**Background**

A university mechanics laboratory lends equipment to rescue and protection teams, who carry heavy packs or a large shield on foot. It needs a passive load-carrying exoskeleton: a worn frame that takes the weight past the wearer's body to the floor. The wearer supplies the movement and the balance. There is no power supply.

**Goals**

- Carry 100 kg on the back, standing and walking, in a pack up to 250 mm deep. The pack bolts down on four M8 screws on a 100 mm square.
- Or carry a 35 kg shield on two 12 mm pins, 416 mm apart, 1,237 mm above the floor and 125 mm ahead of the hip joints.
- Hold a loaded leg at any knee bend up to 65 degrees, and let the knee swing freely when that leg is unloaded. A broken control part must leave the knee holding.
- Let the wearer climb stairs and sit down: at least 100 degrees forward at the hip and 105 at the knee.
- Fit wearers measuring 380 to 440 mm from hip to knee, with knees 490 to 530 mm above the floor, in steps of at most 20 mm.

**Constraints**

- Back, thighs and shins together weigh 14 kg, without feet and harness.
- The wearer must walk straight through an 800 mm doorway.
- It is worn over ordinary shoes, outdoors, in rain and grit.
- A leg must come off with hand tools.
- Volume is 20 a year. The maker is a small machine shop with three-axis mills. It has no moulds or press dies.

# The design

## What 100 kg does to one leg

In every step one leg carries everything. The payload is 981 N; I allow 1.5 times that, 1,472 N, for a laden step. The ratings below count the payload alone; some 8 kg of trunk brings a laden step to 1.6 kN. Three moments size the frame:

- **Knee.** With 425 mm of thigh and 420 of shin, a knee bent 75 degrees stands at most 257 mm off the line from hip to ankle: 981 × 0.257 = 252 N m. I rate the lock at 250 N m.
- **Hip, fore and aft.** A 250 deep pack against the frame has its middle 295 mm behind the hips: 981 × 0.295 = 289 N m. Rating: 290.
- **Hip, sideways.** The hip joint lies 152 mm outside its roll axis: 1,472 × 0.152 = 224 N m. Rating: 225.

## Choices that set the layout

| Question | Chosen | Rejected, and why |
|---|---|---|
| Holding a bent knee | Toothed sector and pawl | A friction brake of the same 45 mm radius needs 250 / (0.045 × 0.3) = 18.5 kN on its linings. An over-centre knee holds only when straight. |
| Telling the knee that it is loaded | Hinged plate under the heel | A hand lever would be worked twice a step, by hands that hold a shield. |
| Sideways hip motion | Two axes behind the pelvis, 80 mm from the middle | One central axis has a 232 mm arm: 341 N m instead of 224. |
| Pack pulling backward | Removable pin in each hip | With free hips the straps, 673 mm above them, pull 289 / 0.673 = 430 N on the wearer. |

The load runs from a shelf into two uprights, two pelvic plates, an L-shaped lever on each side, the leg outside the wearer's own, and a sole under the shoe.

## A knee that locks unless told otherwise

With free hips the straight knee needs no lock. Its axis lies 9 mm behind the line from hip to ankle, so load presses it onto a rubber buffer. Upright under a pack, the straps' 205 N bend it with 205 × 0.42 = 86 N m, and the pawl must hold.

Once it bends, one of sixteen teeth at 5 degree pitch catches the pawl. At a radius of about 44 mm, 250 N m is 5.7 kN on a tooth 12 mm wide. That calls for hardened 42CrMo4. The hook is undercut by 2 degrees so that it bears about midway up the tooth and not on its tip.

A 13 N spring pushes the pawl in and a wire pulls it out, so a broken wire leaves the knee locked. A single spring that failed could leave the knee free, so a second one of 8 N stands inside it, on the end of the cable's adjuster. The wire comes from the heel plate. Its spring gives 143 N at 159 mm from the hinge, and the strut stands 143 mm from it, so with the wearer's heel off it, the plate starts to open when the strut carries less than 159 N. It opens 2 degrees and pulls 5.5 mm of wire: 2 idle, 1.3 to clear the teeth, 2.2 in hand. For sitting, a quarter turn of a cam lifts the pawl by hand.

## Hip: three axes, one after the other

- **Roll**, 30 degrees out and 5 in, turns on a 20 mm pin in lined bushes. The inward stop is an M10 screw 48 mm from the axis; the full rating on it would be 225 / 0.048 = 4.7 kN, or 90 MPa in its core.
- **Pitch**, 110 forward and 25 back, runs in two sealed needle bearings 35 mm apart. The 8 mm stand pin sits 26 mm from the axis: 290 / 0.026 = 11.2 kN, or 111 MPa in double shear. It stops the trunk falling back and leaves the thigh free to swing forward, but not behind the trunk. It is drawn out for walking without a pack.
- **Yaw**, 20 each way, turns on a 22 mm steel spigot in two needle bearings 23.5 mm apart: 290 / 0.0235 = 12.3 kN each, against a static rating near 49. A bonded rubber bush returns the foot to straight.

The ankle has two free axes through a steel cross.

## Struts that set to length

Each strut is a telescope with a lock screw in a row of holes and a collar that takes up the play. The holes are in the outer tube's rear wall only, which the locked knee compresses. The inner member's threaded hole is near its upper end, where it hardly bends.

The thigh slider is 25 mm with a 17 mm bore. Just above its socket it carries 183 N m over 1,186 mm³, or 154 MPa. The shin tube is 25 mm with a 16 mm bore, down to its foot. At the top setting hole it carries 115 N m over about 980 mm³, or 117 MPa; a 22 mm tube would keep 560 mm³ there and carry 205. At the hole's edge I estimate 300 MPa of compression, still to be tested. Both are 7075.

## Back frame and shield arms

The pack's middle is 145 mm behind the uprights. In a step each upright carries 1.5 × 981 × 0.145 / 2 = 107 N m. Through its bolt holes the 20 × 40 × 2 tube keeps 1,349 mm³, which gives 79 MPa. The frame is welded, so it is 6061. Each shield arm carries 175 N at 255 mm ahead of the beam: 45 N m of bending. Its end also lies 128 mm further out, which adds 22 N m of twist. Together they give 65 MPa in a 22 × 3 tube.

## Making twenty a year without moulds

| Pieces | Material | Process, and what it asks |
|---|---|---|
| Uprights, top bar, beam | 6061-T6 | Sawn box tube, drilled in jigs, TIG welded; sleeves keep bolts from crushing it |
| Shelf | 5052-H32 | Laser cut and bent; rear corners welded, then drilled together with their angles |
| Shelf corner angles | 6061-T6 | Sawn from 30 × 30 × 5 angle; outer edge chamfered to clear the weld |
| Thigh cuffs | 5052-H32 | Laser cut and rolled |
| Pelvic plates, soles, heel plates | 7075-T6 | Laser-cut plate, flat |
| Levers, hip blocks, cheeks, clamps, ankle forks and brackets | 7075-T6 | Milled from plate; corners take a cutter's radius |
| Strut tubes and rods | 7075-T6 | Turned or sawn, then drilled in jigs |
| Pins, hip posts, ankle crosses | 42CrMo4 | Turned or milled; pins and spigots ground |
| Ratchet heads, pawls | 42CrMo4 | Milled and hardened |
| Yaw rings, thrust caps | Phosphor bronze | Turned |
| Knee covers | PETG | Printed in halves; the outer one stands upright, so its walls need no supports |
| Harness, pads, treads | Fabric, foam, rubber | Cut flat, sewn or glued |

Levers, soles and treads are symmetric through their thickness, so one piece turned over serves either side. Bearings, seals, rubber bushes, dowels, rod ends, buckles and cables are bought.

## The one cable on each leg

A 1.5 mm wire in a 5 mm sheath runs from pawl to heel, with an adjuster at each end and a tie on the shin. Below the tie it bows out in a loop: 247 mm of sheath, where the longest shin with the toes down spans 239.

## Assembly and taking a leg off

Weld the frame, bolt on the shelf and bolt an angle into each of its rear corners. Fit the levers between the pelvic plates and set the stop screws. Build each knee on its shin socket and each foot on its heel plate. Screw each hip post into its thigh tube, turned for a foot that points straight ahead, because that sets where the bush centres; the screw is reached only through the tube's open lower end. Then join the legs through the telescopes. Each leg hangs on one hip pin held by two M6 screws; removing these and the stand pin frees it.

## Check against the brief

Four changes are not yet in the model that follows: wider ratchet heads and pawls, the pawl's second wire, thicker struts, and the saving of weight. All of them hold up its release, and the first three prevent a fall.

- **100 kg pack:** met standing for uprights, hips and legs, by the sums above: 79 MPa against a yield near 275 in 6061, 111 against at least 400 in shear in the hardened stand pins, and at most 168 against about 500 in the struts. The shelf has the four holes for M8 on a 100 mm square. The shelf, pelvic plates, ankles, soles and walking are to be tested, and each frame is still to be proof loaded.
- **35 kg shield:** met, 1.5 × 65 = 98 MPa in the arms in a step, against a yield near 275. The eyes stand 416 mm apart, 1,237 up and 125 ahead of the hips.
- **Knee held to 65 degrees:** missed at the longest struts, even for a still load, which settles from 65 onto the next tooth at about 66 degrees. With some 8 kg of trunk added, 1,060 N × 0.231 m = 245 N m against 250 as drawn, but 1,060 × 0.247 = 262 with 453 mm of thigh and 450 of shin. Missed too for a laden step that lands on so bent a knee: 1.5 × 262 = 393 N m. Ratchet head and pawl must be widened to take a dropped tooth's blow, at least 3 × 262 = 786 N m, at a cost in weight. In proportion, 12 mm become 38 and each knee 26 wider, so its spine, pins, covers and the thigh socket's prongs have to be worked out anew. The peak stresses, estimated at 1,090 MPa at a tooth's root and 300 at the shin tube's top setting hole, are to be tested.
- **Broken control part:** met for a broken or slack wire, and for one failed pawl spring: the weaker one still pushes with 8 N on a pawl that weighs about 1. Missed for a wire that seizes while pulled, which could leave the knee free. Wire and springs therefore need regular inspection. The pawl must get a second wire joined to the first by a balance bar, so that only both wires together lift it. One stuck wire then still holds the bar's middle at half of the 5.5 mm, so the idle stroke must grow from 2 mm to 3, which leaves 1.2 in hand. The bar's place and the second sheath's way down the leg have to be worked out.
- **Free swing:** to be tested; it depends on friction in the sheath. Of the 96 N that the heel spring has left when open, the pawl's two springs take 27.
- **Stairs and sitting:** met on travel, 110 degrees at the hip and 120 at the knee. The wearer's own legs still lift the load up each stair.
- **Fit:** met, 369 to 453 mm in steps of 14, and knee heights of 480 to 540 in steps of 15.
- **Doorway:** met standing, about 675 mm over the cable loops; that leaves 125 mm for the legs' sideways swing, less up to 52 for the wider knees, to be tried in walking.
- **14 kg:** missed by estimate once the changes are made, and to be weighed. I estimate 16.2 kg complete; less two feet of about 0.95 kg, that is 14.3 with the harness still included. The harness is about 1.1 of it. Ratchets and pawls 38 mm wide add about 1.3, the equally widened spines between the knee cheeks 0.7, longer pins 0.1, wider covers and prongs 0.1, the second wires with their sheaths and bars 0.1, which makes 15.5 without harness, before the struts are thickened. All that is over 14 must be saved elsewhere.
- **Rain and grit:** to be tested. The needle bearings of hip pitch and knee are sealed, the yaw bearings have a lip seal, and foam surrounds the heel plate. The lined bushes at hip roll and ankle have no seals.
- **Ordinary shoes:** not shown. The straps rise from the sole about 97 mm apart; the teams' shoes have to be measured, and the slots moved out if they are wider.
- **Leg off with hand tools:** met, with 4 mm hex keys for the two M6 screws; the hip pin and stand pin then slide out.

Risks still open:

- A passive frame cannot balance the pack. Standing bolt upright still puts about 205 N on the shoulder straps, and walking fully laden asks for an estimated 15 to 22 degrees of trunk lean. A stumble can pull the wearer over backwards, so each wearer must work up to 100 kg from lighter packs, with a second person to steady the pack on stairs and in sitting down. All three, walking included, have to be tried first on an overhead safety line. The laboratory must be asked whether it can lend the frame on these terms.
- A knee that drops a whole tooth before it catches may triple the shin tube's stress. At the top setting hole that makes 3 × 117 = 351 MPa against a yield near 500, where a 22 mm tube would reach 3 × 205 = 615. At the very edge of the hole it may still be 3 × 300 = 900, past yield in a small spot. Other places come closer to yield over their whole section: 3 × 148 = 444 in the tube under the knee socket (189 N m over 1,276 mm³), 3 × 154 = 462 in the thigh slider, and 3 × 160 = 480 in the 16 mm shin rod at its longest setting (64 N m over 402 mm³). With the 262 N m of the longest struts, slider and rod come to 3 × 165 = 495 and 3 × 168 = 504, which is yield. Both must be made thicker, with their tubes. A stiffer tube also makes the blow slightly harder, so a drop test of the whole leg at full length must then show whether these hold.
- The shelf's rear lip carries half the pack through two short welds. They need checking for cracks. An angle in each rear corner, held by two M5 screws, is meant to keep the lip up if a weld fails: in a laden step 1,472 / 4 = 368 N on a 20 mm arm is 7.4 N m, or about 100 MPa of shear in its 12 × 5 leg, against some 160 at yield. The one screw in each leg must also hold it flat on its sheet against that twist, so its grip has to be worked out, and a second screw added if it falls short.

design.py (build123d, millimetres) builds the pieces and their assembly, and ends with product, the parts list, where each made piece names the folder of its shop programs. Its other words: bodies: what moves as one, the first standing still; joins: how the copies of a body hold; joints: a tree, each at 0 in the pose drawn; stops: copies that meet at the end of a range; couples: gears, screws, belts and cables; springs: their two ends; cables: drawn only; order: each copy with the way it comes from, and how far; show: about six seconds of the product at work; stands: false if it is held, hung or bolted down; slings: cloth or cord fast to two bodies; carries: the load of its use; yearly: how many are made in a year; spec: the ratings, loads, sizes and flows of such a product; tools: tool points with their payload. Part 1 of 4:

FILE: design.py
"""Passive load-carrying exoskeleton: back frame, pelvis, two six-axis legs with knees that lock under load, and a harness."""
import functools
from math import acos, atan2, cos, degrees, pi, radians, sin, sqrt, tan

from build123d import *


# ---------------------------------------------------------------- skeleton
# x is the wearer's left, y backward, z up. Leg pieces are drawn for the left leg.
HIP_X, HIP_Z = 232, 935
THIGH, SHIN = 425, 420                        # as set for this wearer
KNEE_Z = HIP_Z - THIGH
ANKLE_Z = KNEE_Z - SHIN
# Thigh and shin stand ahead of the knee's axis, so that the load line passes 9 in front of it and holds the straight knee on its buffer
THIGH_Y, SHIN_Y = -12, -6
SHIN_X = 28                                   # the shin stands outside the thigh
TOE_OUT = 10
ROLL_X, FRAME_Y = 80, 150                     # hip roll axis and the middle of the back frame
CROSS_SPAN = 30                               # ankle pitch axis to ankle roll axis
ROLL_IN, ROLL_OUT = 5, 30
HIP_BACK, HIP_FORWARD = 25, 110
YAW = 20
KNEE_BEND = 120
TOE_UP, TOE_DOWN, ANKLE_ROLL = 25, 35, 15
LEAD = 0.5                                    # lead-in chamfer
PRESS, SEAT_PRESS = 0.02, 0.04                # by which a dowel's hole and a bearing's seat in aluminium are under size
TOUCH = 0.03                                  # left at a stop at the end of its range

# ---------------------------------------------------------------- back frame
FRAME_W, FRAME_D, FRAME_BAR, FRAME_WALL = 290, 40, 20, 2
FRAME_BOTTOM, FRAME_TOP = 1000, 1655
FRAME_FRONT, FRAME_BACK = FRAME_Y - FRAME_D / 2, FRAME_Y + FRAME_D / 2
UPRIGHT_X = (FRAME_W - FRAME_BAR) / 2
BEAM_Z, BEAM_L, BEAM_WALL = 1600, FRAME_W - 2 * FRAME_BAR, 4   # behind the panel
FRAME_BOLTS_Z = (1020, 1070)
STAY_X, STAY_LOW, STAY_HIGH, STAY_D = 220, 950, 1185, 12
STAY_GAP, STAY_THREAD = 24, 15                # eye centre to rod, and tapped depth
BAR_W = 30
CRUSH_D, CRUSH_BORE, CRUSH_PRESS, CRUSH_SHORT = 10, 6.6, 0.05, 0.1   # sleeves pressed in round the M6 bolts; they end short, so that the bolts clamp the box tubes
SUPPORT_BOLT, WIDE_WASHER = 8, (6.4, 18, 1.6)   # the supports' fitted bolt, and ISO 7093 M6
PANEL_T, PANEL_TOP = 1.5, 1633
PANEL_WINDOW = (110, 250, 1360)               # width, height, middle; behind the pad
PAD_W, PAD_H, PAD_T, PAD_CLOTH, PAD_TUCK = 190, 300, 15, 1, 22
# The shelf is open above and at its sides, so a pack of any width and height stands on it against the uprights. 100 kg in one 250 deep
# turn 289 N m about the hips, which the stand pins pass into the legs; the laden frame balances on its ankles at 11 degrees of lean
SHELF_Z, SHELF_DEPTH, SHELF_T, SHELF_R, SHELF_LIP, SHELF_DROP = 1320, 240, 3, 4, 20, 110
SHELF_FRONT, PACK_DEPTH = FRAME_FRONT + 2, 250
SHELF_BACK, LOAD_Y = SHELF_FRONT + SHELF_DEPTH, FRAME_BACK + PACK_DEPTH / 2
SHELF_BOLTS_Z = (SHELF_Z - 96, SHELF_Z - 26)
LOAD_HOLES = [(x, LOAD_Y + y) for x in (-50, 50) for y in (-50, 50)]   # M8 on a 100 square

# ---------------------------------------------------------------- shoulder supports
TUBE_D, TUBE_WALL = 22, 3
SUPPORT_X, SUPPORT_R = 80, 80
EYE_X, EYE_Y, EYE_Z = 208, -125, 1237
SUPPORT_KNEE, SUPPORT_END = 1395, 1318
SUPPORT_PATH = [(SUPPORT_X, FRAME_BACK + 4, BEAM_Z), (SUPPORT_X, FRAME_FRONT - 38, BEAM_Z), (EYE_X, EYE_Y, SUPPORT_KNEE), (EYE_X, EYE_Y, SUPPORT_END)]
PLUG_HEAD, PLUG_COLLAR, PLUG_NECK_D = 43, 10, 18
PLUG_SPIGOT, PLUG_D, PLUG_THREAD, PLUG_PIN = 32, 15.7, 19, 25

# ---------------------------------------------------------------- pelvis
PLATE_T = 5
ROLL_PIN_D, ROLL_PLAY, ROLL_NECK_D = 20, 0.05, 16
ROLL_BUSH = (20, 23, 16.5, 30, 1.5)           # bore, outside, length, flange, flange thickness
SLEEVE_D, SLEEVE_BORE = 12, 8.5
LEVER_H, LEVER_W, LEVER_HUB = 40, 18, 36.8
TAIL_L, TAIL_H, TAIL_W, TAIL_STEP = 58, 20, 24, 18
STOP_X, STOP_BOLT_X, STOP_BLOCK_L, STOP_BLOCK_H, STOP_BLOCK_Z = 32, 46, 112, 20, 32
STOP_SCREW_L, STOP_PAD_D = 35, 6
STOP_TIP = TAIL_H / 2 / cos(radians(ROLL_IN)) + (ROLL_X - STOP_X + STOP_PAD_D / 2) * tan(radians(ROLL_IN)) + TOUCH
POST_REACH, POST_OFF = 45, (TAIL_H + SLEEVE_D) / 2 + TOUCH
POST_X = ROLL_X - POST_REACH * cos(radians(ROLL_OUT)) + POST_OFF * sin(radians(ROLL_OUT))
POST_Z = -POST_REACH * sin(radians(ROLL_OUT)) - POST_OFF * cos(radians(ROLL_OUT))
BELT_SCREWS = [(22, 60), (64, 60)]            # x and height over the roll axes

# ---------------------------------------------------------------- hip
BLOCK_W, BLOCK_R, BLOCK_GAP, BLOCK_FLOOR = 48, 23, 22, 39
BLOCK_STEP, BLOCK_BACK, BLOCK_TAIL_W = 44, 104, 34
LEVER_END, LEVER_DOWEL_D, LEVER_DOWELS_Y = 43, 8, (57, 93)   # two dowels carry the load into the block
LEVER_BOLTS = [(sum(LEVER_DOWELS_Y) / 2, z) for z in (-11, 11)]   # two bolts draw its slot shut
HIP_BEARING = (15, 28, 13, 20)                # NA4902-2RS: bore, outside, width of the outer ring, race
RING_PROUD, PIN_PLAY = 0.5, 0.01              # an inner ring stands out of its outer ring at each end, and slides on its pin
CAP_D, CAP_T, CAP_RIM, CAP_RECESS = 30, 4, 0.3, 21   # the thrust caps of hip and knee
HIP_END = BLOCK_W / 2 + RING_PROUD
POST_W, POST_R, NECK_W, NECK_L, NECK_ROOT, HORN_R = 21, 14, 20, 32, 1.5, 28
HIP_STOP_R, HIP_STOP_D = 26, 8
HIP_STOP_ANGLE = HIP_BACK + 90 - degrees(acos((NECK_W / 2 + HIP_STOP_D / 2 + TOUCH) / HIP_STOP_R))
HIP_STOP = (HIP_STOP_R * sin(radians(HIP_STOP_ANGLE)), -HIP_STOP_R * cos(radians(HIP_STOP_ANGLE)))
# With a load on the shelf a stand pin is left in each hip: the post's horn meets it at upright, and the thigh still swings forward freely.
# It is drawn out to walk unladen or with the shield
STAND_ANGLE, STAND_EAR, STAND_PIN_L, STAND_SEAT = 122, 9, 50, 2   # the pin's ball snaps into the far countersink
STAND_PIN = (HIP_STOP_R * cos(radians(STAND_ANGLE)), HIP_STOP_R * sin(radians(STAND_ANGLE)))
COLLAR_D, COLLAR_END, YAW_RING_T = 34, 36, 2
PILOT_D, PILOT_END, YAW_PIN_D, YAW_PIN_Z, YAW_NOTCH = 27.6, 47, 6, 41.5, 7.5   # the stop pin sits in the thick part of the post
SPIGOT_D, SPIGOT_ROOT, SPIGOT_END, POST_THREAD = 22, 2, 96, 16
YAW_BEARING, YAW_BEARINGS_Z = (SPIGOT_D, 28, 20), (51.5, 75)   # HN2220: bore, outside, width; their tops under the hip axis
YAW_SEAL = (*YAW_BEARING[:2], 4)              # on the upper bearing; the bonded bush shuts their room below
YAW_BUSH = (8, 12, 25, 14)                    # bore, inner sleeve, outside, length

# ---------------------------------------------------------------- struts
THIGH_D, THIGH_END, THIGH_HEAD_L = 30, 684, 60
THIGH_TOP = HIP_Z - COLLAR_END - YAW_RING_T
SHIN_END, ROD_D = 176, 16
SLIDE_PLAY, SHIN_REAMED = 0.1, 140            # the play of both telescopes, and how deep the shin tube is reamed
THIGH_BORE = 25
INNER_TOP, INNER_WALL, ROD_TOP = 765, 4, 280
SHIN_D = 25                                   # 22 would yield at the setting holes when the knee drops a whole tooth
CLAMP_L, CLAMP_WALL, CLAMP_EAR, CLAMP_SLIT = 38, 3.5, 20, 2
CLAMP_GRIP, CLAMP_PLAY, CLAMP_RELIEF = 20, 0.05, 0.6   # a collar grips only the free half of the tube's two slits, and is relieved above
PINCH_Z, SLIT_L, SLIT_W = CLAMP_GRIP / 2, CLAMP_L, 3
THIGH_LOCK_Z, THIGH_LOCK_HOLE = INNER_TOP - 8 - THIGH_END, 6.1   # over the tube's end
SHIN_LOCK_Z, LOCK_HOLE = 76.5, 5.2            # the cable tie lies midway between two setting holes
THIGH_PITCH, THIGH_STEPS, SHIN_PITCH, SHIN_STEPS = 14, range(-2, 5), 15, range(-2, 3)

# ---------------------------------------------------------------- knee, about its axis
KNEE_BEARING = (12, 24, 13, 16)               # NA4901-2RS
KNEE_GAP, CHEEK_T, CHEEK_HUB, CHEEK_BOSS = 13, 6, 21, 17
CHEEK_IN = KNEE_GAP / 2
CHEEK_OUT = CHEEK_IN + CHEEK_T
KNEE_FACE = CHEEK_IN + KNEE_BEARING[2]
KNEE_END = KNEE_FACE + RING_PROUD
HEAD_T, HEAD_HUB, TANG_W, TANG_TOP, TANG_PIN_D, TANG_PINS = 12, 16, 22, 58, 8, (32, 50)
RATCHET_R, TOOTH_PITCH, TEETH, TOOTH_DEPTH, TOOTH_LAND, TOOTH_ROOT = 45, 5, 16, 3.2, 0.5, 0.8
FIRST_TOOTH, FIRST_GAP = -40, 6.5             # the gap of the straight knee is wider, so that the pawl always drops in
SECTOR = FIRST_TOOTH + TOOTH_PITCH * TEETH
SOCKET_D, SOCKET_FOOT, SOCKET_SLOT, SOCKET_FLOOR, SOCKET_TOP = 31, 24, TANG_TOP + 0.5, 63, 114
PRONG_W, PRONG_D, PRONG_R, PRONG_TOP = 32, 32, 3, 68
PAWL_Y, PAWL_Z, PAWL_T, PAWL_PIN, PAWL_LIFT, PAWL_LASH = -56, 0, 12.5, 8, 8, 0.9
PAWL_RAKE = 2
LUG_FRONT, LUG_BACK, LUG_END, LUG_R = -62, -54, -19, 2   # the pawl's lug, which has its travel in a notch of the spine
PULL_Y, TAIL_LOW, TAIL_TOP, NOTCH_TOP, LEDGE_LOW, LEDGE_TOP = -80, -6, 12, -10, -34, -26
# The wire's nipple turns in a slot level with the pawl's pin, so the wire stays in line. With the foot loaded it stands 2 over the slot's end, and has room for the latch's lift above it
NIPPLE_D, NIPPLE_L, NIPPLE_HOLE, NIPPLE_SEAT, IDLE, NIPPLE_ROOM = 5, 12, 5.2, 1.5, 2, 3.5
PAWL_SPRING_SEAT = TAIL_LOW + 1.5
PAWL_SPRING = (0.8, 8.4, 9, 34, PAWL_SPRING_SEAT - LEDGE_TOP)   # wire, outside, coils, free and fitted length
BUFFER_T, BUFFER_FROM, BUFFER_TO = 3, 23, 40
# The latch is a cam over the pawl's tail: a quarter turn of its wing lifts the pawl 7 degrees, with or without the wire; 3.2 clear the teeth
LATCH_Y, LATCH_D, LATCH_FLATS, LATCH_LIFT, LATCH_NECK, LATCH_KNOB, LATCH_WING = -71, 10, 5, 7, 13, 22, 13
WELL_R, WELL_FLOOR, WELL_TAPER = 18, 27, 10   # room for the fingers round the wing
KNEE_SPREAD = 19                              # of the screws and dowels beside the shin tube
KNEE_SCREWS = [(SHIN_Y + s * KNEE_SPREAD, z) for s in (-1, 1) for z in (-50, -72)]
KNEE_BOLT, KNEE_LIGHTENING = (-59, -33), 18
CHEEK_WINDOW = [(-48, -15, 4.5), (-23, -15, 4.5), (-10, -33, 4.5), (-36, -39, 4.5)]
COVER_SCREWS, COVER_SEAT = [(-38, 16), (-42, -53), (17, -31)], CHEEK_OUT + 5
SHIN_SOCKET_W, SHIN_SOCKET_TOP, SHIN_SOCKET_LOW, SHIN_COLLAR_D, SHIN_COLLAR_END = 52, -40, -82, 31, -103
SHIN_TUBE_TOP, SHIN_PIN_Z = -43, -61
KNEE_DOWELS, KNEE_DOWEL_D = [(SHIN_Y + s * KNEE_SPREAD, SHIN_PIN_Z) for s in (-1, 1)], 8
# The knee cover, row by row: height, inner and outer side, front, back, corner radius
COVER_ROWS = [(-92, -14, 48, -70, 18, 12), (-87, -20, 54, -77, 24, 14), (-72, -25, 56, -85, 29, 15), (-45, -26, 54, -92, 34, 17),
              (-10, -26, 49, -94, 34, 18), (25, -26, 43, -93, 27, 17), (55, -25, 35, -87, 5, 15), (70, -23, 30, -81, -12, 14), (76, -18, 25, -74, -21, 12)]
COVER_FLAT, COVER_WALL, COVER_SLOT, COVER_GROOVES, COVER_BOSS, COVER_SEAM = -22, 2.5, 35, (11, 23), 13, 0.4
# Behind its brow the cover's top steps down and runs round the knee's axis, so no edge comes nearer than 28 to the thigh's front; a gaiter shuts the slot
BROW_Y, CROWN_R = THIGH_Y - PRONG_D / 2 - 28, 50
GAITER_W, GAITER_T, GAITER_TOP, GAITER_PLEATS = 40, 1, 74, 4
CABLE_EXIT = (7, -67)
CUFF_X, CUFF_T, CUFF_BOLTS, CUFF_BLOCK_W, CUFF_BLOCK_H = -25.5, 4, (86, 98), 22, 24   # only the lower bolt passes the slider, where it bends least

# ---------------------------------------------------------------- ankle and foot, about the floor under the ankle
ANKLE_W, TONGUE_T, TONGUE_R, ANKLE_GAP, SHOULDER, SLOT_FLOOR = 30, 14, 12, 16.2, 13, 14
ANKLE_BUSH = (10, 12, 7, 18, 1)
ANKLE_PIN_D, ANKLE_PLAY = 10, 0.05
FORK_TOP, FORK_BOSS, FORK_BOSS_TOP, FORK_FLOOR, FORK_PIN_Z = 20, 22, 37, 17, 28
ANKLE_ROLL_Z = ANKLE_Z - CROSS_SPAN
TREAD_T, SOLE_T, HEEL_T = 3, 3, 6
SOLE_TOP = TREAD_T + SOLE_T
HEEL_TOP = SOLE_TOP + HEEL_T
SHOE_X, SHOE_HALF, INSTEP_Y, INSTEP_TOP, TOE_Y, TOE_TOP = -85, 49, -72, 82, -135, 62
SOLE_IN, SOLE_OUT, WING_X = SHOE_X - SHOE_HALF - 9, SHOE_X + SHOE_HALF + 9, 44
SOLE_FRONT, SOLE_BACK = -165, 66              # it runs on past the ball of the foot, and stays flat on the floor while the wearer's heel rises
BRACKET_SCREWS, BRACKET_THREAD = [(-7, 7), (7, -7)], 17
# The heel plate carries the strut and the wearer's heel, and is hinged to the sole's inner edge. Either load shuts it flat on the sole, whatever lies under the tread,
# and the knee locks; under 160 N of strut load its spring opens it and pulls the wire
HEEL_HALF, HEEL_OUT, HEEL_DROP = 35, 26, 2
HINGE, HINGE_HALF, HINGE_TAIL, HINGE_REACH, HINGE_PIN = (SOLE_IN, SOLE_TOP + HEEL_T / 2), 20, 4, 16, (3, 24)
HINGE_DEPTH, HINGE_SCREWS = HINGE_PIN[1] / 2 + 2, [(SOLE_IN + 9, y) for y in (-12, 12)]
WIRE_X, WIRE_Y = 16, -25.5
STEM_D, WIRE_POST_D, WIRE_POST_HEAD, WIRE_POST_SPIGOT, WIRE_POST_THREAD = 10, 18, 8, (11.5, 4), 9
NOSE_Z, NOSE_T, NOSE_HALF, NOSE_RECESS = 48, 10, 10, (16.5, 2)
TIE_Z, SHEATH_D = 275, 5
# 247 of sheath from the tie to the foot, where the longest shin with the toes down spans 239; it bows out in one easy loop
SLACK_LOOP = (66, -58, 170)

# ---------------------------------------------------------------- harness
# Straps lie flat, without twist or stitching
WEB_T, FOAM_T, SHELL_T, BUCKLE_BAR = 1.5, 8, 2, 4
BELT_Z, BELT_UP, BELT_DOWN, BELT_W = 1043, 90, 75, 50
BELT_X, BELT_CORNER_Y, WING_ANGLE, WING_L, WING_R = 172, -76, 62, 62, 95
BELT_CORNERS, BELT_SHELL_HOLE, BELT_FOAM_HOLE = (45, 58), 5.5, 16   # lower and upper corners
BELT_SPAN = 72                                # between the buckle's bars
BELT_TAIL_X, BELT_TAIL_L, BELT_TAIL_LEAN, BELT_FOLD_R = 72, 230, 12, 2.5   # the free ends fold over and hang down
STRAP_W, STRAP_LEAN, STRAP_TOP, SHOULDER_PAD_W, SHOULDER_PAD_R = 25, 14, 436, 75, 22
ANCHOR_T, ANCHOR_W, ANCHOR_BAR, ANCHOR_DROP, ANCHOR_OFF = 3, 37, 5, 20, 3   # the plate that holds a shoulder strap's upper end
STRAP_LOW, WEB_SLOT, EAR_BAR, LAP = 30, (28, 5), 6, 48   # its lower end is looped through the cross bar; sewn laps
THIGH_STRAP_W, THIGH_STRAP_Z, THIGH_SPAN, SHOE_SPAN = 38, 62, 32, 24
LOOP_X, LOOP_Z, LOOP_TILT, LOOP_HALF, LOOP_DEPTH = 114, 800, 38, 101, 88
HEEL_STRAP_Z, SPARE_L = 39, 144

X, Y, Z = (1, 0, 0), (0, 1, 0), (0, 0, 1)
NX, NY, NZ = (-1, 0, 0), (0, -1, 0), (0, 0, -1)
PITCH = {3: 0.5, 4: 0.7, 5: 0.8, 6: 1, 8: 1.25, 10: 1.5, 12: 1.75}
TAP_DRILL = {3: 2.5, 4: 3.3, 5: 4.2, 6: 5, 8: 6.8, 10: 8.5, 12: 10.2}
SUNK = 2.24                                   # head of ISO 10642, in diameters
UP = (Align.CENTER, Align.CENTER, Align.MIN)


# ================================================================ sketches and features
def swung(point, angle, about=(0, 0)):
    """A point of a plane, turned about another."""
    u, v, a = point[0] - about[0], point[1] - about[1], radians(angle)
    return about[0] + u * cos(a) - v * sin(a), about[1] + u * sin(a) + v * cos(a)


def place(at=(0, 0, 0), along=Z, toward=None):
    """A location whose z runs along one direction and whose x points toward another."""
    return Location(Plane(origin=at, x_dir=toward or (Y if Vector(along).X else X), z_dir=along))


def outline(corners):
    """A face through corners (u, v) or (u, v, radius)."""
    spots, ends, edges = [Vector(c[0], c[1]) for c in corners], [], []
    for k, c in enumerate(corners):
        at = spots[k]
        back, on = (spots[k - 1] - at).normalized(), (spots[(k + 1) % len(spots)] - at).normalized()
        half, r = acos(max(-1, min(1, back.dot(on)))) / 2, c[2] if len(c) > 2 else 0
        ends.append((at + back * (r / tan(half)), at + (back + on).normalized() * (r / sin(half) - r), at + on * (r / tan(half))) if r else (at, None, at))
    for (first, middle, last), following in zip(ends, ends[1:] + ends[:1]):
        if middle is not None:
            edges.append(Edge.make_three_point_arc(first, middle, last))
        if (following[0] - last).length > 1e-6:
            edges.append(Edge.make_line(last, following[0]))
    face = Face(Wire(edges))
    return face if face.normal_at().Z > 0 else -face


def mirrored(half):
    """The corners of an outline that is symmetric about u = 0."""
    return half + [(-c[0], *c[1:]) for c in half[::-1]]


def slab(corners, a, b, plane=Plane.XY, mode=Mode.ADD):
    """Extrudes an outline from a to b along the plane's normal."""
    extrude(plane.offset(a) * outline(corners), amount=b - a, dir=plane.z_dir, mode=mode)


def box(x, y, z, mode=Mode.ADD):
    with Locations((sum(x) / 2, sum(y) / 2, sum(z) / 2)):
        Box(abs(x[1] - x[0]), abs(y[1] - y[0]), abs(z[1] - z[0]), mode=mode)


def rounded(u, v, r):
    return [(u[0], v[0], r), (u[1], v[0], r), (u[1], v[1], r), (u[0], v[1], r)]


def spun(profile, at=(0, 0, 0), along=Z, mode=Mode.ADD):
    """Revolves a profile of (radius, height) about an axis."""
    where = place(at, along)
    revolve(where * (Plane.XZ * outline(profile)), Axis(at, along), mode=mode)


def boss(d, at, along, length, mode=Mode.ADD):
    with Locations(place(at, along)):
        Cylinder(d / 2, length, align=UP, mode=mode)


def hole(d, at, along, depth, lead=0):
    """A hole from the face at `at`, with a lead-in or countersink."""
    mouth = [(d / 2 + lead, 0), (d / 2, lead)] if lead else [(d / 2, 0)]
    spun([(0, 0), *mouth, (d / 2, depth), (0, depth)], at, along, Mode.SUBTRACT)


def pilot_depth(m, depth):
    return depth + 2 * PITCH[m]


def tapped(m, at, along, depth):
    """A blind thread, with the tap drill's hole and point beyond it."""
    r, floor = TAP_DRILL[m] / 2, pilot_depth(m, depth)
    spun([(0, 0), (m / 2, 0), (m / 2, depth), (r, depth), (r, floor), (0, floor + 0.6 * r)], at, along, Mode.SUBTRACT)


def sunk(m, at, along, depth):
    """Clearance hole and countersink for ISO 10642."""
    hole(1.1 * m, at, along, depth, lead=(SUNK - 1.1) * m / 2)


def ring(d, bore, a, b, lead=0):
    """The profile of a bush or tube, with its four edges broken."""
    r, i = d / 2, bore / 2
    if not lead:
        return [(i, a), (r, a), (r, b), (i, b)]
    return [(i + lead, a), (r - lead, a), (r, a + lead), (r, b - lead), (r - lead, b), (i + lead, b), (i, b - lead), (i, a + lead)]


# ---------------------------------------------------------------- bands: straps, pads and bent strips
def shifted(path, by):
    """The path (u, v, bend radius) that runs `by` to the left of another."""
    spots, out = [Vector(c[0], c[1]) for c in path], []
    ways = [(b - a).normalized() for a, b in zip(spots, spots[1:])]
    for k, c in enumerate(path):
        before, after = ways[max(k - 1, 0)], ways[min(k, len(ways) - 1)]
        spot = spots[k] + Vector(0, 0, 1).cross(before + after) * (by / (1 + before.dot(after)))
        out.append((spot.X, spot.Y, c[2] - (by if before.cross(after).Z > 0 else -by)) if len(c) > 2 else (spot.X, spot.Y))
    return out


def band(path, t, a, b, plane=Plane.XY):
    """A strip of thickness t on a path, from a to b across."""
    slab(shifted(path, t / 2) + shifted(path, -t / 2)[::-1], a, b, plane)


def between(a, b, share):
    return a[0] + (b[0] - a[0]) * share, a[1] + (b[1] - a[1]) * share


HOOK_R, LAID_ON = (BUCKLE_BAR + WEB_T) / 2, WEB_T + 0.2


def beside(a, b, along, off):
    """A point so far from a toward b, and so far to the left."""
    return swung((a[0] + along, a[1] + off), degrees(atan2(b[1] - a[1], b[0] - a[0])), a[:2])


def wrap(bar, ahead, side, r=HOOK_R):
    """The half turn round a bar that lies left (1) or right (-1) of a strap's start."""
    return [(*beside(bar, ahead, -r, side * 2 * r), r), (*beside(bar, ahead, -r, 0), r)]


def lapped(bar, ahead, side, r=HOOK_R):
    """An end that is led round a bar and sewn back on its own straight, from its tip."""
    return [beside(bar, ahead, LAP, side * LAID_ON), (*beside(bar, ahead, 18, side * LAID_ON), 5), (*beside(bar, ahead, 7, side * 2 * r), 5), *wrap(bar, ahead, side, r)]


def returned(bar, corner, ahead, side, rest, off=LAID_ON):
    """An end that is led round a bar and back round the strap's first corner, and runs on for `rest`; from its tip."""
    turn = radians(Vector(corner[0] - bar[0], corner[1] - bar[1]).get_angle(Vector(ahead[0] - corner[0], ahead[1] - corner[1])))
    bend = beside(corner, ahead, (off * cos(turn) - 2 * HOOK_R) / sin(turn), side * off)
    return [beside(corner, ahead, rest, side * off), (*bend, corner[2] + off), *wrap(bar, corner, side)]


def buckle_on(a, b, span):
    """A buckle to the right of the middle of a side: where the strap meets its two bars, and its place."""
    middle = between(a, b, 0.5)
    return beside(middle, a, span / 2, 0), beside(middle, b, span / 2, 0), Pos(*middle) * Rot(0, 0, degrees(atan2(b[1] - a[1], b[0] - a[0]))) * Pos(0, -HOOK_R)


def buckled(corners, span, sewn, tail):
    """An anticlockwise loop with a buckle in its closing side; one end is sewn back, the other is drawn through and left free. The strap's path and the buckle's place."""
    last, first, where = buckle_on(corners[-1], corners[0], span)
    return returned(first, *corners[:2], -1, sewn) + corners + returned(last, corners[-1], corners[-2], 1, tail, 2 * HOOK_R)[::-1], where


# ================================================================ back frame
def box_tube(w, d, a, b, plane, wall=FRAME_WALL):
    slab(rounded((-w / 2, w / 2), (-d / 2, d / 2), 0), a, b, plane)
    slab(rounded((wall - w / 2, w / 2 - wall), (wall - d / 2, d / 2 - wall), 0), a, b, plane, Mode.SUBTRACT)


UPRIGHT_L = FRAME_TOP - FRAME_BOTTOM
UPRIGHT_HOLES = ([(SLEEVE_D + 0.1, (0, -FRAME_D / 2, z - FRAME_BOTTOM), Y, FRAME_D) for z in FRAME_BOLTS_Z]
                 + [(CRUSH_D, (0, -FRAME_D / 2, STAY_HIGH - FRAME_BOTTOM), Y, FRAME_D)]
                 + [(CRUSH_D, (-FRAME_BAR / 2, 0, z - FRAME_BOTTOM), X, FRAME_BAR) for z in SHELF_BOLTS_Z])
STRAP_BOLT = (STAY_X - STRAP_TOP * sin(radians(STRAP_LEAN)), STAY_HIGH + STRAP_TOP * cos(radians(STRAP_LEAN)))
BEAM_HOLES = [h for s in (1, -1) for h in ((TUBE_D + 0.25, (s * SUPPORT_X, -FRAME_D / 2, 0), Y, FRAME_D), (SUPPORT_BOLT + 0.1, (s * SUPPORT_X, 0, FRAME_D / 2), NZ, FRAME_D),
                                           (CRUSH_D, (s * STRAP_BOLT[0], -FRAME_D / 2, STRAP_BOLT[1] - BEAM_Z), Y, FRAME_D))]


def make_upright():
    with BuildPart() as part:
        box_tube(FRAME_BAR, FRAME_D, 0, UPRIGHT_L, Plane.XY)
        split(bisect_by=Plane((0, 0, UPRIGHT_L - FRAME_BAR / 2), z_dir=(1, 0, -1)))
        for spec in UPRIGHT_HOLES:
            hole(*spec)
    return part.part


def make_top_bar():
    with BuildPart() as part:
        box_tube(FRAME_D, FRAME_BAR, -FRAME_W / 2, FRAME_W / 2, Plane.YZ)
        for s in (1, -1):
            split(bisect_by=Plane((s * UPRIGHT_X, 0, 0), z_dir=(-s, 0, 1)))
    return part.part


def make_shoulder_beam():
    with BuildPart() as part:
        box_tube(FRAME_D, FRAME_D, -BEAM_L / 2, BEAM_L / 2, Plane.YZ, BEAM_WALL)
        for spec in BEAM_HOLES:
            hole(*spec)
    return part.part


def crush_sleeve(length):
    with BuildPart() as part:
        spun(ring(CRUSH_D + CRUSH_PRESS, CRUSH_BORE, 0, length - CRUSH_SHORT, 0.3))
    return part.part


def make_long_sleeve():
    return crush_sleeve(FRAME_D)


def make_short_sleeve():
    return crush_sleeve(FRAME_BAR)


def ear_spot(s, across, up):
    """A point of the cross bar, in the leaning frame of a shoulder strap."""
    return swung((s * (STAY_X + across), up), s * STRAP_LEAN, (s * STAY_X, 0))


def make_cross_bar():
    """Each end has an ear with a slot for a shoulder strap."""
    half, low = WEB_SLOT[0] / 2, STRAP_LOW + WEB_T / 2 - WEB_SLOT[1]
    top = low + WEB_SLOT[1] + EAR_BAR
    with BuildPart() as part:
        slab(mirrored([(STAY_X + 22, -BAR_W / 2, 12), (*ear_spot(1, half + 6, top), 6), (*ear_spot(1, -half - 6, top), 6), (STAY_X - 32, BAR_W / 2, 8)]), 0, PLATE_T)
        for s in (1, -1):
            slab([(*ear_spot(s, u, v), r) for u, v, r in rounded((-half, half), (low, low + WEB_SLOT[1]), 1.2)], 0, PLATE_T, mode=Mode.SUBTRACT)
        with Locations([(s * x, 0) for s in (1, -1) for x in (UPRIGHT_X, STAY_X)]):
            Hole(3.3)
    return part.part


def make_back_panel():
    """Drawn flat, about the cross bar's height."""
    w, h, middle = PANEL_WINDOW
    with BuildPart() as part:
        slab(mirrored([(FRAME_W / 2, -BAR_W / 2, 6), (FRAME_W / 2, BAR_W / 2, 6), (UPRIGHT_X, BAR_W, 6), (UPRIGHT_X, PANEL_TOP - STAY_HIGH, 6)]), 0, PANEL_T)
        slab(rounded((-w / 2, w / 2), (middle - STAY_HIGH - h / 2, middle - STAY_HIGH + h / 2), 20), 0, PANEL_T, mode=Mode.SUBTRACT)
        with Locations([(s * x, z - STAY_HIGH) for s in (1, -1) for x, z in (STRAP_BOLT, (UPRIGHT_X, STAY_HIGH))]):
            Hole(3.3)
        with Locations([(s * SUPPORT_X, BEAM_Z - STAY_HIGH) for s in (1, -1)]):
            Hole(TUBE_D / 2 + 0.5)
    return part.part


SHELF_HALF = BEAM_L / 2 - SHELF_T / 2
SHELF_BENT = SHELF_T + SHELF_R                # where a bend ends, from the outside of its flange
SHELF_SIDE = [(SHELF_FRONT + SHELF_BENT, -SHELF_R), (SHELF_BACK, -SHELF_R), (SHELF_BACK, -SHELF_LIP - 3, 8), (FRAME_BACK, -SHELF_DROP, 12),
              (SHELF_FRONT + 2, -SHELF_DROP, 8), (SHELF_FRONT + 2, -SHELF_R - 10, 4), (SHELF_FRONT + SHELF_BENT, -SHELF_R - 5, 2)]
SHELF_WINDOW = [(FRAME_BACK + 4, -22, 8), (FRAME_BACK + 134, -22, 6), (FRAME_BACK + 4, -80, 8)]
SHELF_SLOTS = [slot for s in (1, -1) for slot in (rounded(sorted((s * 12, s * 100)), (FRAME_Y, FRAME_Y + 70), 15), rounded(sorted((s * 96, s * 104)), (LOAD_Y - 27, LOAD_Y + 27), 3))]   # for lashing straps
SHELF_INSIDE = BEAM_L / 2 - SHELF_T
SHELF_LIP_HALF, SHELF_FLAT = SHELF_INSIDE - 10, SHELF_INSIDE - SHELF_R
CORNER_LEG, CORNER_T, CORNER_H, CORNER_BOLT = 30, 5, 12, 20   # the angle in each rear corner, and its screws' distance from the corner
CORNER_Z = (SHELF_T - SHELF_LIP - SHELF_R) / 2                # the middle of the rear lip's flat


def make_load_shelf():
    """Floor with two gussets and two lips, all folded down; y as in the product. The rear lip carries half of the load: its ends are TIG welded to the gussets."""
    mid, r = SHELF_T / 2, SHELF_R + SHELF_T / 2
    with BuildPart() as part:
        band([(-SHELF_HALF, -SHELF_R), (-SHELF_HALF, mid, r), (SHELF_HALF, mid, r), (SHELF_HALF, -SHELF_R)], SHELF_T, SHELF_BENT - SHELF_BACK, -SHELF_FRONT - SHELF_BENT, Plane.XZ)
        for edge, inward, half in ((SHELF_FRONT, 1, SHELF_LIP_HALF), (SHELF_BACK, -1, SHELF_FLAT)):
            band([(edge + inward * mid, SHELF_T - SHELF_LIP), (edge + inward * mid, mid, r), (edge + inward * SHELF_LIP, mid)], SHELF_T, -half, half, Plane.YZ)
        box((-SHELF_INSIDE, SHELF_INSIDE), (SHELF_BACK - SHELF_T, SHELF_BACK), (SHELF_T - SHELF_LIP, -SHELF_R))
        for x in (-SHELF_HALF - mid, SHELF_HALF - mid):
            slab(SHELF_SIDE, x, x + SHELF_T, Plane.YZ)
            slab(SHELF_WINDOW, x, x + SHELF_T, Plane.YZ, Mode.SUBTRACT)
            for z in SHELF_BOLTS_Z:
                hole(6.6, (x, FRAME_Y, z - SHELF_Z), X, SHELF_T)
            hole(5.3, (x, SHELF_BACK - SHELF_T - CORNER_BOLT, CORNER_Z), X, SHELF_T)
        for s in (1, -1):
            hole(5.3, (s * (SHELF_INSIDE - CORNER_BOLT), SHELF_BACK, CORNER_Z), NY, SHELF_T)
        for slot in SHELF_SLOTS:
            slab(slot, 0, SHELF_T, mode=Mode.SUBTRACT)
        for x, y in LOAD_HOLES:
            hole(9, (x, y, 0), Z, SHELF_T)
    return part.part


def make_corner_angle():
    """Holds the shelf's rear lip to a gusset if their weld fails; its outer edge is cut off to clear the weld."""
    with BuildPart() as part:
        slab([(4, 0), (CORNER_LEG, 0), (CORNER_LEG, CORNER_T), (CORNER_T, CORNER_T, 3), (CORNER_T, CORNER_LEG), (0, CORNER_LEG), (0, 4)], -CORNER_H / 2, CORNER_H / 2, Plane.XZ)
        hole(5.3, (CORNER_BOLT, 0, 0), Z, CORNER_T)
        hole(5.3, (0, 0, CORNER_BOLT), X, CORNER_T)
    return part.part


STAY_L = STAY_HIGH - STAY_LOW - 2 * STAY_GAP


def make_stay():
    with BuildPart() as part:
        Cylinder(STAY_D / 2, STAY_L, align=UP)
        tapped(6, (0, 0, 0), Z, STAY_THREAD)
        tapped(6, (0, 0, STAY_L), NZ, STAY_THREAD)
    return part.part


SUPPORT_HOLES = [(SUPPORT_BOLT + 0.1, (SUPPORT_X, FRAME_Y, BEAM_Z + TUBE_D / 2), NZ, TUBE_D), (4 - PRESS, (EYE_X, EYE_Y - TUBE_D / 2, SUPPORT_END + PLUG_PIN), Y, TUBE_D)]


@functools.cache
def make_shoulder_support_left():
    """Drawn where it stands in the product."""
    with BuildPart() as part:
        with BuildLine() as path:
            FilletPolyline(*SUPPORT_PATH, radius=SUPPORT_R)
        with BuildSketch(Plane(SUPPORT_PATH[0], z_dir=NY)):
            Circle(TUBE_D / 2)
            Circle(TUBE_D / 2 - TUBE_WALL, mode=Mode.SUBTRACT)
        sweep(path=path.wire())
        for spec in SUPPORT_HOLES:
            hole(*spec)
    return part.part


def make_shoulder_support_right():
    return mirror(make_shoulder_support_left(), Plane.YZ)


def make_eye_plug():
    r, neck = PLUG_D / 2, PLUG_NECK_D / 2
    with BuildPart() as part:
        spun([(0, -PLUG_HEAD), (neck - LEAD, -PLUG_HEAD), (neck, LEAD - PLUG_HEAD), (neck, -PLUG_COLLAR - 2), (TUBE_D / 2, -PLUG_COLLAR), (TUBE_D / 2, 0),
              (r, 0), (r, PLUG_SPIGOT - 1), (r - 1, PLUG_SPIGOT), (0, PLUG_SPIGOT)])
        tapped(12, (0, 0, -PLUG_HEAD), Z, PLUG_THREAD)
        hole(4 - PRESS, (0, -PLUG_D / 2, PLUG_PIN), Y, PLUG_D)
    return part.part


# ================================================================ pelvis
FRAME_BOLTS = [(UPRIGHT_X, z - HIP_Z) for z in FRAME_BOLTS_Z]
PLATE_EDGE, PLATE_TOP = FRAME_W / 2 - 0.5, FRAME_BOLTS[1][1] + 14
PLATE_FOOT = [(22, -22, 12), (34, -49, 10), (62, -49, 12), (ROLL_X + 24, -14, 20)]
PLATE_ARM = [(PLATE_EDGE, PLATE_TOP, 8), (UPRIGHT_X - 12, PLATE_TOP, 8), (92, 72, 20)]
PLATE_WINDOWS = [rounded((-30, 30), (-8, 44), 10), *[[(s * 62, 24, 5), (s * 92, 24, 5), (s * 120, 62, 5), (s * 82, 56, 5)] for s in (1, -1)]]


def pelvic_plate(side):
    """What both plates share; drawn flat about the roll axes, its top face forward."""
    slab(mirrored(PLATE_FOOT + side + PLATE_ARM), 0, PLATE_T)
    for window in PLATE_WINDOWS:
        slab(window, 0, PLATE_T, mode=Mode.SUBTRACT)
    for s in (1, -1):
        hole(ROLL_NECK_D, (s * ROLL_X, 0, PLATE_T), NZ, PLATE_T, LEAD)
        for x, z in (*FRAME_BOLTS, (POST_X, POST_Z)):
            hole(SLEEVE_BORE, (s * x, z, PLATE_T), NZ, PLATE_T)


def make_front_plate():
    with BuildPart() as part:
        pelvic_plate([(ROLL_X + 26, 20, 30), (PLATE_EDGE, 66, 20)])
        for s in (1, -1):
            sunk(6, (s * STOP_BOLT_X, STOP_BLOCK_Z, PLATE_T), NZ, PLATE_T)
            for x, z in BELT_SCREWS:
                hole(5, (s * x, z, PLATE_T), NZ, PLATE_T)
    return part.part


def make_rear_plate():
    wing = STAY_LOW - HIP_Z
    with BuildPart() as part:
        pelvic_plate([(ROLL_X + 40, wing - 8, 20), (STAY_X + 13, wing - 13, 12), (STAY_X + 13, wing + 13, 12), (PLATE_EDGE, wing + 24, 8)])
        for s in (1, -1):
            hole(6.6, (s * STOP_BOLT_X, STOP_BLOCK_Z, PLATE_T), NZ, PLATE_T)
            sunk(6, (s * STAY_X, wing, PLATE_T), NZ, PLATE_T)
    return part.part


def make_spacer_sleeve():
    with BuildPart() as part:
        spun(ring(SLEEVE_D, SLEEVE_BORE, 0, FRAME_D, 0.3))
    return part.part


def make_stop_block():
    with BuildPart() as part:
        Box(STOP_BLOCK_L, FRAME_D, STOP_BLOCK_H)
        for s in (1, -1):
            hole(10, (s * STOP_X, 0, STOP_BLOCK_H / 2), NZ, STOP_BLOCK_H)
            hole(6.6, (s * STOP_BOLT_X, -FRAME_D / 2, 0), Y, FRAME_D)
    return part.part


def joint_pin(d, length, m, depth):
    """A hollow pin, tapped at both ends."""
    r, h, core = d / 2, length / 2, TAP_DRILL[m] / 2
    half = [(core, h - depth), (m / 2, h - depth), (m / 2, h), (r - LEAD, h), (r, h - LEAD)]
    with BuildPart() as part:
        spun(half + [(u, -v) for u, v in half[::-1]])
    return part.part


ROLL_PIN = (ROLL_PIN_D - ROLL_PLAY, FRAME_D + 2 * PLATE_T - 0.6, 10, 16)
ROLL_NECK = ROLL_NECK_D - 0.02
HIP_PIN = (HIP_BEARING[0] - PIN_PLAY, 2 * HIP_END - 0.4, 6, 10)
KNEE_PIN = (KNEE_BEARING[0] - PIN_PLAY, 2 * KNEE_END - 0.4, 6, 10)


def make_roll_pin():
    """Its screws draw the plates against its two shoulders, which leave the lever 0.2 of end float."""
    d, length, m, depth = ROLL_PIN
    h, core, neck = length / 2, TAP_DRILL[m] / 2, ROLL_NECK / 2
    half = [(core, h - depth), (m / 2, h - depth), (m / 2, h), (neck - LEAD, h), (neck, h - LEAD), (neck, FRAME_D / 2), (d / 2 - 0.3, FRAME_D / 2), (d / 2, FRAME_D / 2 - 0.3)]
    with BuildPart() as part:
        spun(half + [(u, -v) for u, v in half[::-1]])
    return part.part


LEVER_X, LEVER_Y = HIP_X - ROLL_X, LEVER_END - FRAME_Y
LEVER_HALF = [(-TAIL_L, TAIL_W / 2, 3), (-34, TAIL_W / 2, 10), (-21, LEVER_HUB / 2, 3), (19, LEVER_HUB / 2, 8), (52, LEVER_W / 2, 30)]
LEVER_PLAN = (LEVER_HALF + [(LEVER_X + LEVER_W / 2, LEVER_W / 2, 45), (LEVER_X + LEVER_W / 2, LEVER_Y, LEVER_W / 2), (LEVER_X - LEVER_W / 2, LEVER_Y, LEVER_W / 2),
                            (LEVER_X - LEVER_W / 2, -LEVER_W / 2, 45 - LEVER_W)] + [(x, -y, r) for x, y, r in LEVER_HALF[::-1]])


def make_hip_lever():
    """About its roll axis; turned over, it serves the right leg."""
    with BuildPart() as part:
        slab(LEVER_PLAN, -LEVER_H / 2, LEVER_H / 2)
        for s in (1, -1):
            box((-TAIL_L, -TAIL_STEP), (-LEVER_HUB / 2, LEVER_HUB / 2), (s * TAIL_H / 2, s * LEVER_H / 2), Mode.SUBTRACT)
            hole(ROLL_BUSH[1], (0, s * LEVER_HUB / 2, 0), (0, -s, 0), LEVER_HUB / 2, LEAD)
        for y in LEVER_DOWELS_Y:
            hole(LEVER_DOWEL_D - PRESS, (LEVER_X + LEVER_W / 2, y - FRAME_Y, 0), NX, LEVER_W)
        for y, z in LEVER_BOLTS:
            hole(6.6, (LEVER_X + LEVER_W / 2, y - FRAME_Y, z), NX, LEVER_W)
    return part.part


# ================================================================ hip
def make_hip_block():
    """A fork about the pitch axis, with two ears for the stand pin; slotted behind for the lever."""
    side, top = [(BLOCK_STEP, BLOCK_R, 10), (BLOCK_STEP + 14, LEVER_H / 2, 30), (BLOCK_BACK, LEVER_H / 2, 8)], STAND_PIN[1] + STAND_EAR
    nose = [(-BLOCK_R, -BLOCK_R, BLOCK_R), (-BLOCK_R, top, STAND_EAR), (STAND_PIN[0] + 5, top, STAND_EAR), (6, BLOCK_R, 16)]
    slot = LEVER_W / 2 + 0.05
    with BuildPart() as part:
        slab(nose + side + [(y, -z, r) for y, z, r in side[::-1]], -BLOCK_W / 2, BLOCK_W / 2, Plane.YZ)
        slab(rounded((-BLOCK_GAP / 2, BLOCK_GAP / 2), (-2 * BLOCK_R, BLOCK_FLOOR), BLOCK_GAP / 2), -BLOCK_R, top, mode=Mode.SUBTRACT)
        slab(rounded((-slot, slot), (LEVER_END - 0.05, BLOCK_BACK + LEVER_W), slot), -BLOCK_R, BLOCK_R, mode=Mode.SUBTRACT)
        for s in (1, -1):
            box((s * BLOCK_TAIL_W / 2, s * BLOCK_W / 2), (BLOCK_STEP, BLOCK_BACK), (-BLOCK_R, BLOCK_R), Mode.SUBTRACT)
            hole(HIP_BEARING[1] - SEAT_PRESS, (s * BLOCK_W / 2, 0, 0), (-s, 0, 0), BLOCK_W / 2, LEAD)
            hole(HIP_STOP_D + 0.1, (s * BLOCK_W / 2, *STAND_PIN), (-s, 0, 0), BLOCK_W / 2, STAND_SEAT)
        hole(HIP_STOP_D - PRESS, (BLOCK_W / 2, *HIP_STOP), NX, BLOCK_W)
        for y in LEVER_DOWELS_Y:
            hole(LEVER_DOWEL_D - PRESS, (BLOCK_W / 2, y, 0), NX, BLOCK_W)
        for y, z in LEVER_BOLTS:
            hole(6.6, (BLOCK_W / 2, y, z), NX, BLOCK_W)
    return part.part


def hip_post_head():
    """Neck, eye and horn. The horn's back meets the stop dowel at full flexion, and a seat in its front the stand pin at upright."""
    dowel = swung(HIP_STOP, HIP_FORWARD)
    lean, off, seat = degrees(atan2(dowel[1], dowel[0])), HIP_STOP_D / 2 + TOUCH, HIP_STOP_D / 2 + 0.5
    under = HIP_STOP_R - seat
    shoulder = (POST_R + under * cos(radians(STAND_ANGLE))) / sin(radians(STAND_ANGLE))
    horn = ([(*swung((u, off), lean), r) for u, r in ((POST_R - 1, 4.5), (HORN_R + 1, 1.5))]
            + [(*swung((u, v), STAND_ANGLE), r) for u, v, r in ((HORN_R + 2, -off, 1.5), (under, -off, seat), (under, shoulder, 4))])
    flank = [(COLLAR_D / 2 + 1, -NECK_L - 1), (COLLAR_D / 2 + 1, -NECK_L), (NECK_W / 2, -NECK_L, 4.5), (NECK_W / 2, -14, 8), (POST_R, -7, 12)]
    return [*flank, (POST_R, 9, 11), *horn, *mirrored(flank)[len(flank):]]


def make_hip_post():
    """Its spigot is the race of the two yaw bearings."""
    r = SPIGOT_D / 2
    with BuildPart() as part:
        slab(hip_post_head(), -COLLAR_D / 2, COLLAR_D / 2, Plane.YZ)
        for s in (1, -1):
            slab(rounded(sorted((s * POST_W / 2, s * COLLAR_D)), (-NECK_L, 2 * HORN_R), NECK_ROOT), -2 * HORN_R, 2 * HORN_R, Plane.XZ, Mode.SUBTRACT)
        spun(ring(2 * COLLAR_D, COLLAR_D, -COLLAR_END, -POST_R), mode=Mode.SUBTRACT)
        spun([(0, -NECK_L), (COLLAR_D / 2, -NECK_L), (COLLAR_D / 2, -COLLAR_END), (PILOT_D / 2, -COLLAR_END), (PILOT_D / 2, -PILOT_END), (r, -PILOT_END, SPIGOT_ROOT),
              (r, 1 - SPIGOT_END), (r - 1, -SPIGOT_END), (0, -SPIGOT_END)])
        hole(HIP_BEARING[0] + 0.02, (POST_W / 2, 0, 0), NX, POST_W, LEAD)
        hole(YAW_PIN_D - PRESS, (0, PILOT_D / 2, -YAW_PIN_Z), NY, PILOT_D)
        tapped(8, (0, 0, -SPIGOT_END), Z, POST_THREAD)
    return part.part


def make_hip_pin():
    return joint_pin(*HIP_PIN)


def make_thrust_cap():
    """Clamps a needle bearing's inner ring at z = 0; its rim runs 0.2 off the outer ring and takes the side thrust."""
    r, recess = CAP_D / 2, CAP_RECESS / 2
    with BuildPart() as part:
        spun([(0, 0), (recess, 0), (recess, -CAP_RIM), (r, -CAP_RIM), (r, CAP_T / 2), (r - CAP_T / 2, CAP_T), (0, CAP_T)])
        sunk(6, (0, 0, CAP_T), NZ, CAP_T)
    return part.part


YAW_SEAT, YAW_SEAT_END = YAW_BEARING[1] - SEAT_PRESS, YAW_BEARINGS_Z[1] + YAW_BEARING[2]
YAW_SLEEVE = (YAW_BEARING[1] - 0.2, 24, YAW_BEARINGS_Z[1] - YAW_BEARINGS_Z[0] - YAW_BEARING[2])   # outside, bore, length
YAW_RING_BORE = PILOT_D + 0.2


def yaw_notch():
    off = YAW_PIN_D / 2 + TOUCH
    return [swung((off, 0), -YAW), swung((off, COLLAR_D), -YAW), swung((-off, COLLAR_D), YAW), swung((-off, 0), YAW)]


def make_yaw_sleeve():
    """Spaces the two yaw bearings and holds their grease."""
    d, bore, length = YAW_SLEEVE
    with BuildPart() as part:
        spun(ring(d, bore, 0, length))
    return part.part


def make_yaw_ring():
    """Takes the leg's thrust between the post's collar and the thigh tube."""
    i = YAW_RING_BORE / 2
    with BuildPart() as part:
        spun([(i, 0), (COLLAR_D / 2, 0), (COLLAR_D / 2, YAW_RING_T), (i + LEAD, YAW_RING_T), (i, YAW_RING_T - LEAD)])
    return part.part


# ================================================================ struts
def slit_end(d, plane):
    """The two slits under a telescope's clamp."""
    slab(rounded((-SLIT_W / 2, SLIT_W / 2), (-SLIT_W, SLIT_L), SLIT_W / 2), -d / 2, d / 2, plane, Mode.SUBTRACT)


THIGH_L = THIGH_TOP - THIGH_END

THIGH_SEAT_L = YAW_SEAT_END - COLLAR_END - YAW_RING_T
INNER_FOOT = KNEE_Z + SOCKET_FLOOR
INNER_L, INNER_SEAT = INNER_TOP - INNER_FOOT, SOCKET_TOP - SOCKET_FLOOR
INNER_LOCK = THIGH_END + THIGH_LOCK_Z - INNER_FOOT
THIGH_HOLES = [THIGH_LOCK_Z + k * THIGH_PITCH for k in THIGH_STEPS]
SHIN_L = KNEE_Z + SHIN_TUBE_TOP - SHIN_END
SHIN_PIN = KNEE_Z + SHIN_PIN_Z - SHIN_END
ROD_FOOT = ANKLE_Z + FORK_FLOOR
ROD_L = ROD_TOP - ROD_FOOT
ROD_LOCK = SHIN_END + SHIN_LOCK_Z - ROD_FOOT
SHIN_HOLES = [SHIN_LOCK_Z + k * SHIN_PITCH for k in SHIN_STEPS]


def make_thigh_tube():
    """From its slit lower end; its head holds the yaw bearings, and is notched for the post's stop pin.
    The setting holes are in its rear wall alone, which the locked knee presses and the leg's sideways bending leaves unstressed."""
    r, head, neck = THIGH_D / 2, COLLAR_D / 2, THIGH_L - THIGH_HEAD_L
    with BuildPart() as part:
        spun([(0, 0), (r, 0), (r, neck - 10), (head, neck), (head, THIGH_L), (0, THIGH_L)])
        hole(THIGH_BORE, (0, 0, 0), Z, THIGH_L)
        hole(YAW_SEAT, (0, 0, THIGH_L), NZ, THIGH_SEAT_L, LEAD)
        slab(yaw_notch(), THIGH_L - YAW_NOTCH, THIGH_L, mode=Mode.SUBTRACT)
        slit_end(THIGH_D, Plane.YZ)
        for z in THIGH_HOLES:
            hole(THIGH_LOCK_HOLE, (0, r, z), NY, r)
    return part.part


def make_thigh_slider():
    """Plain where it bends: the lock screw's thread is at its unloaded upper end."""
    r, slide, bore = THIGH_BORE / 2, (THIGH_BORE - SLIDE_PLAY) / 2, THIGH_BORE / 2 - INNER_WALL
    with BuildPart() as part:
        spun([(bore, 0), (r, 0), (r, INNER_SEAT), (slide, INNER_SEAT + 1), (slide, INNER_L - LEAD), (slide - LEAD, INNER_L), (bore, INNER_L)])
        hole(6, (0, r, INNER_LOCK), NY, r)
        hole(LOCK_HOLE, (r, 0, CUFF_BOLTS[0] - SOCKET_FLOOR), NX, THIGH_BORE)
    return part.part


def make_shin_tube():
    """As in the thigh tube, the setting holes are in its rear wall alone."""
    r = SHIN_D / 2
    with BuildPart() as part:
        spun(ring(SHIN_D, ROD_D, 0, SHIN_L))
        hole(ROD_D + SLIDE_PLAY, (0, 0, 0), Z, SHIN_REAMED)
        slit_end(SHIN_D, Plane.XZ)
        for z in SHIN_HOLES:
            hole(LOCK_HOLE, (0, r, z), NY, r)
        hole(6 - PRESS, (r, 0, SHIN_PIN), NX, SHIN_D)
    return part.part
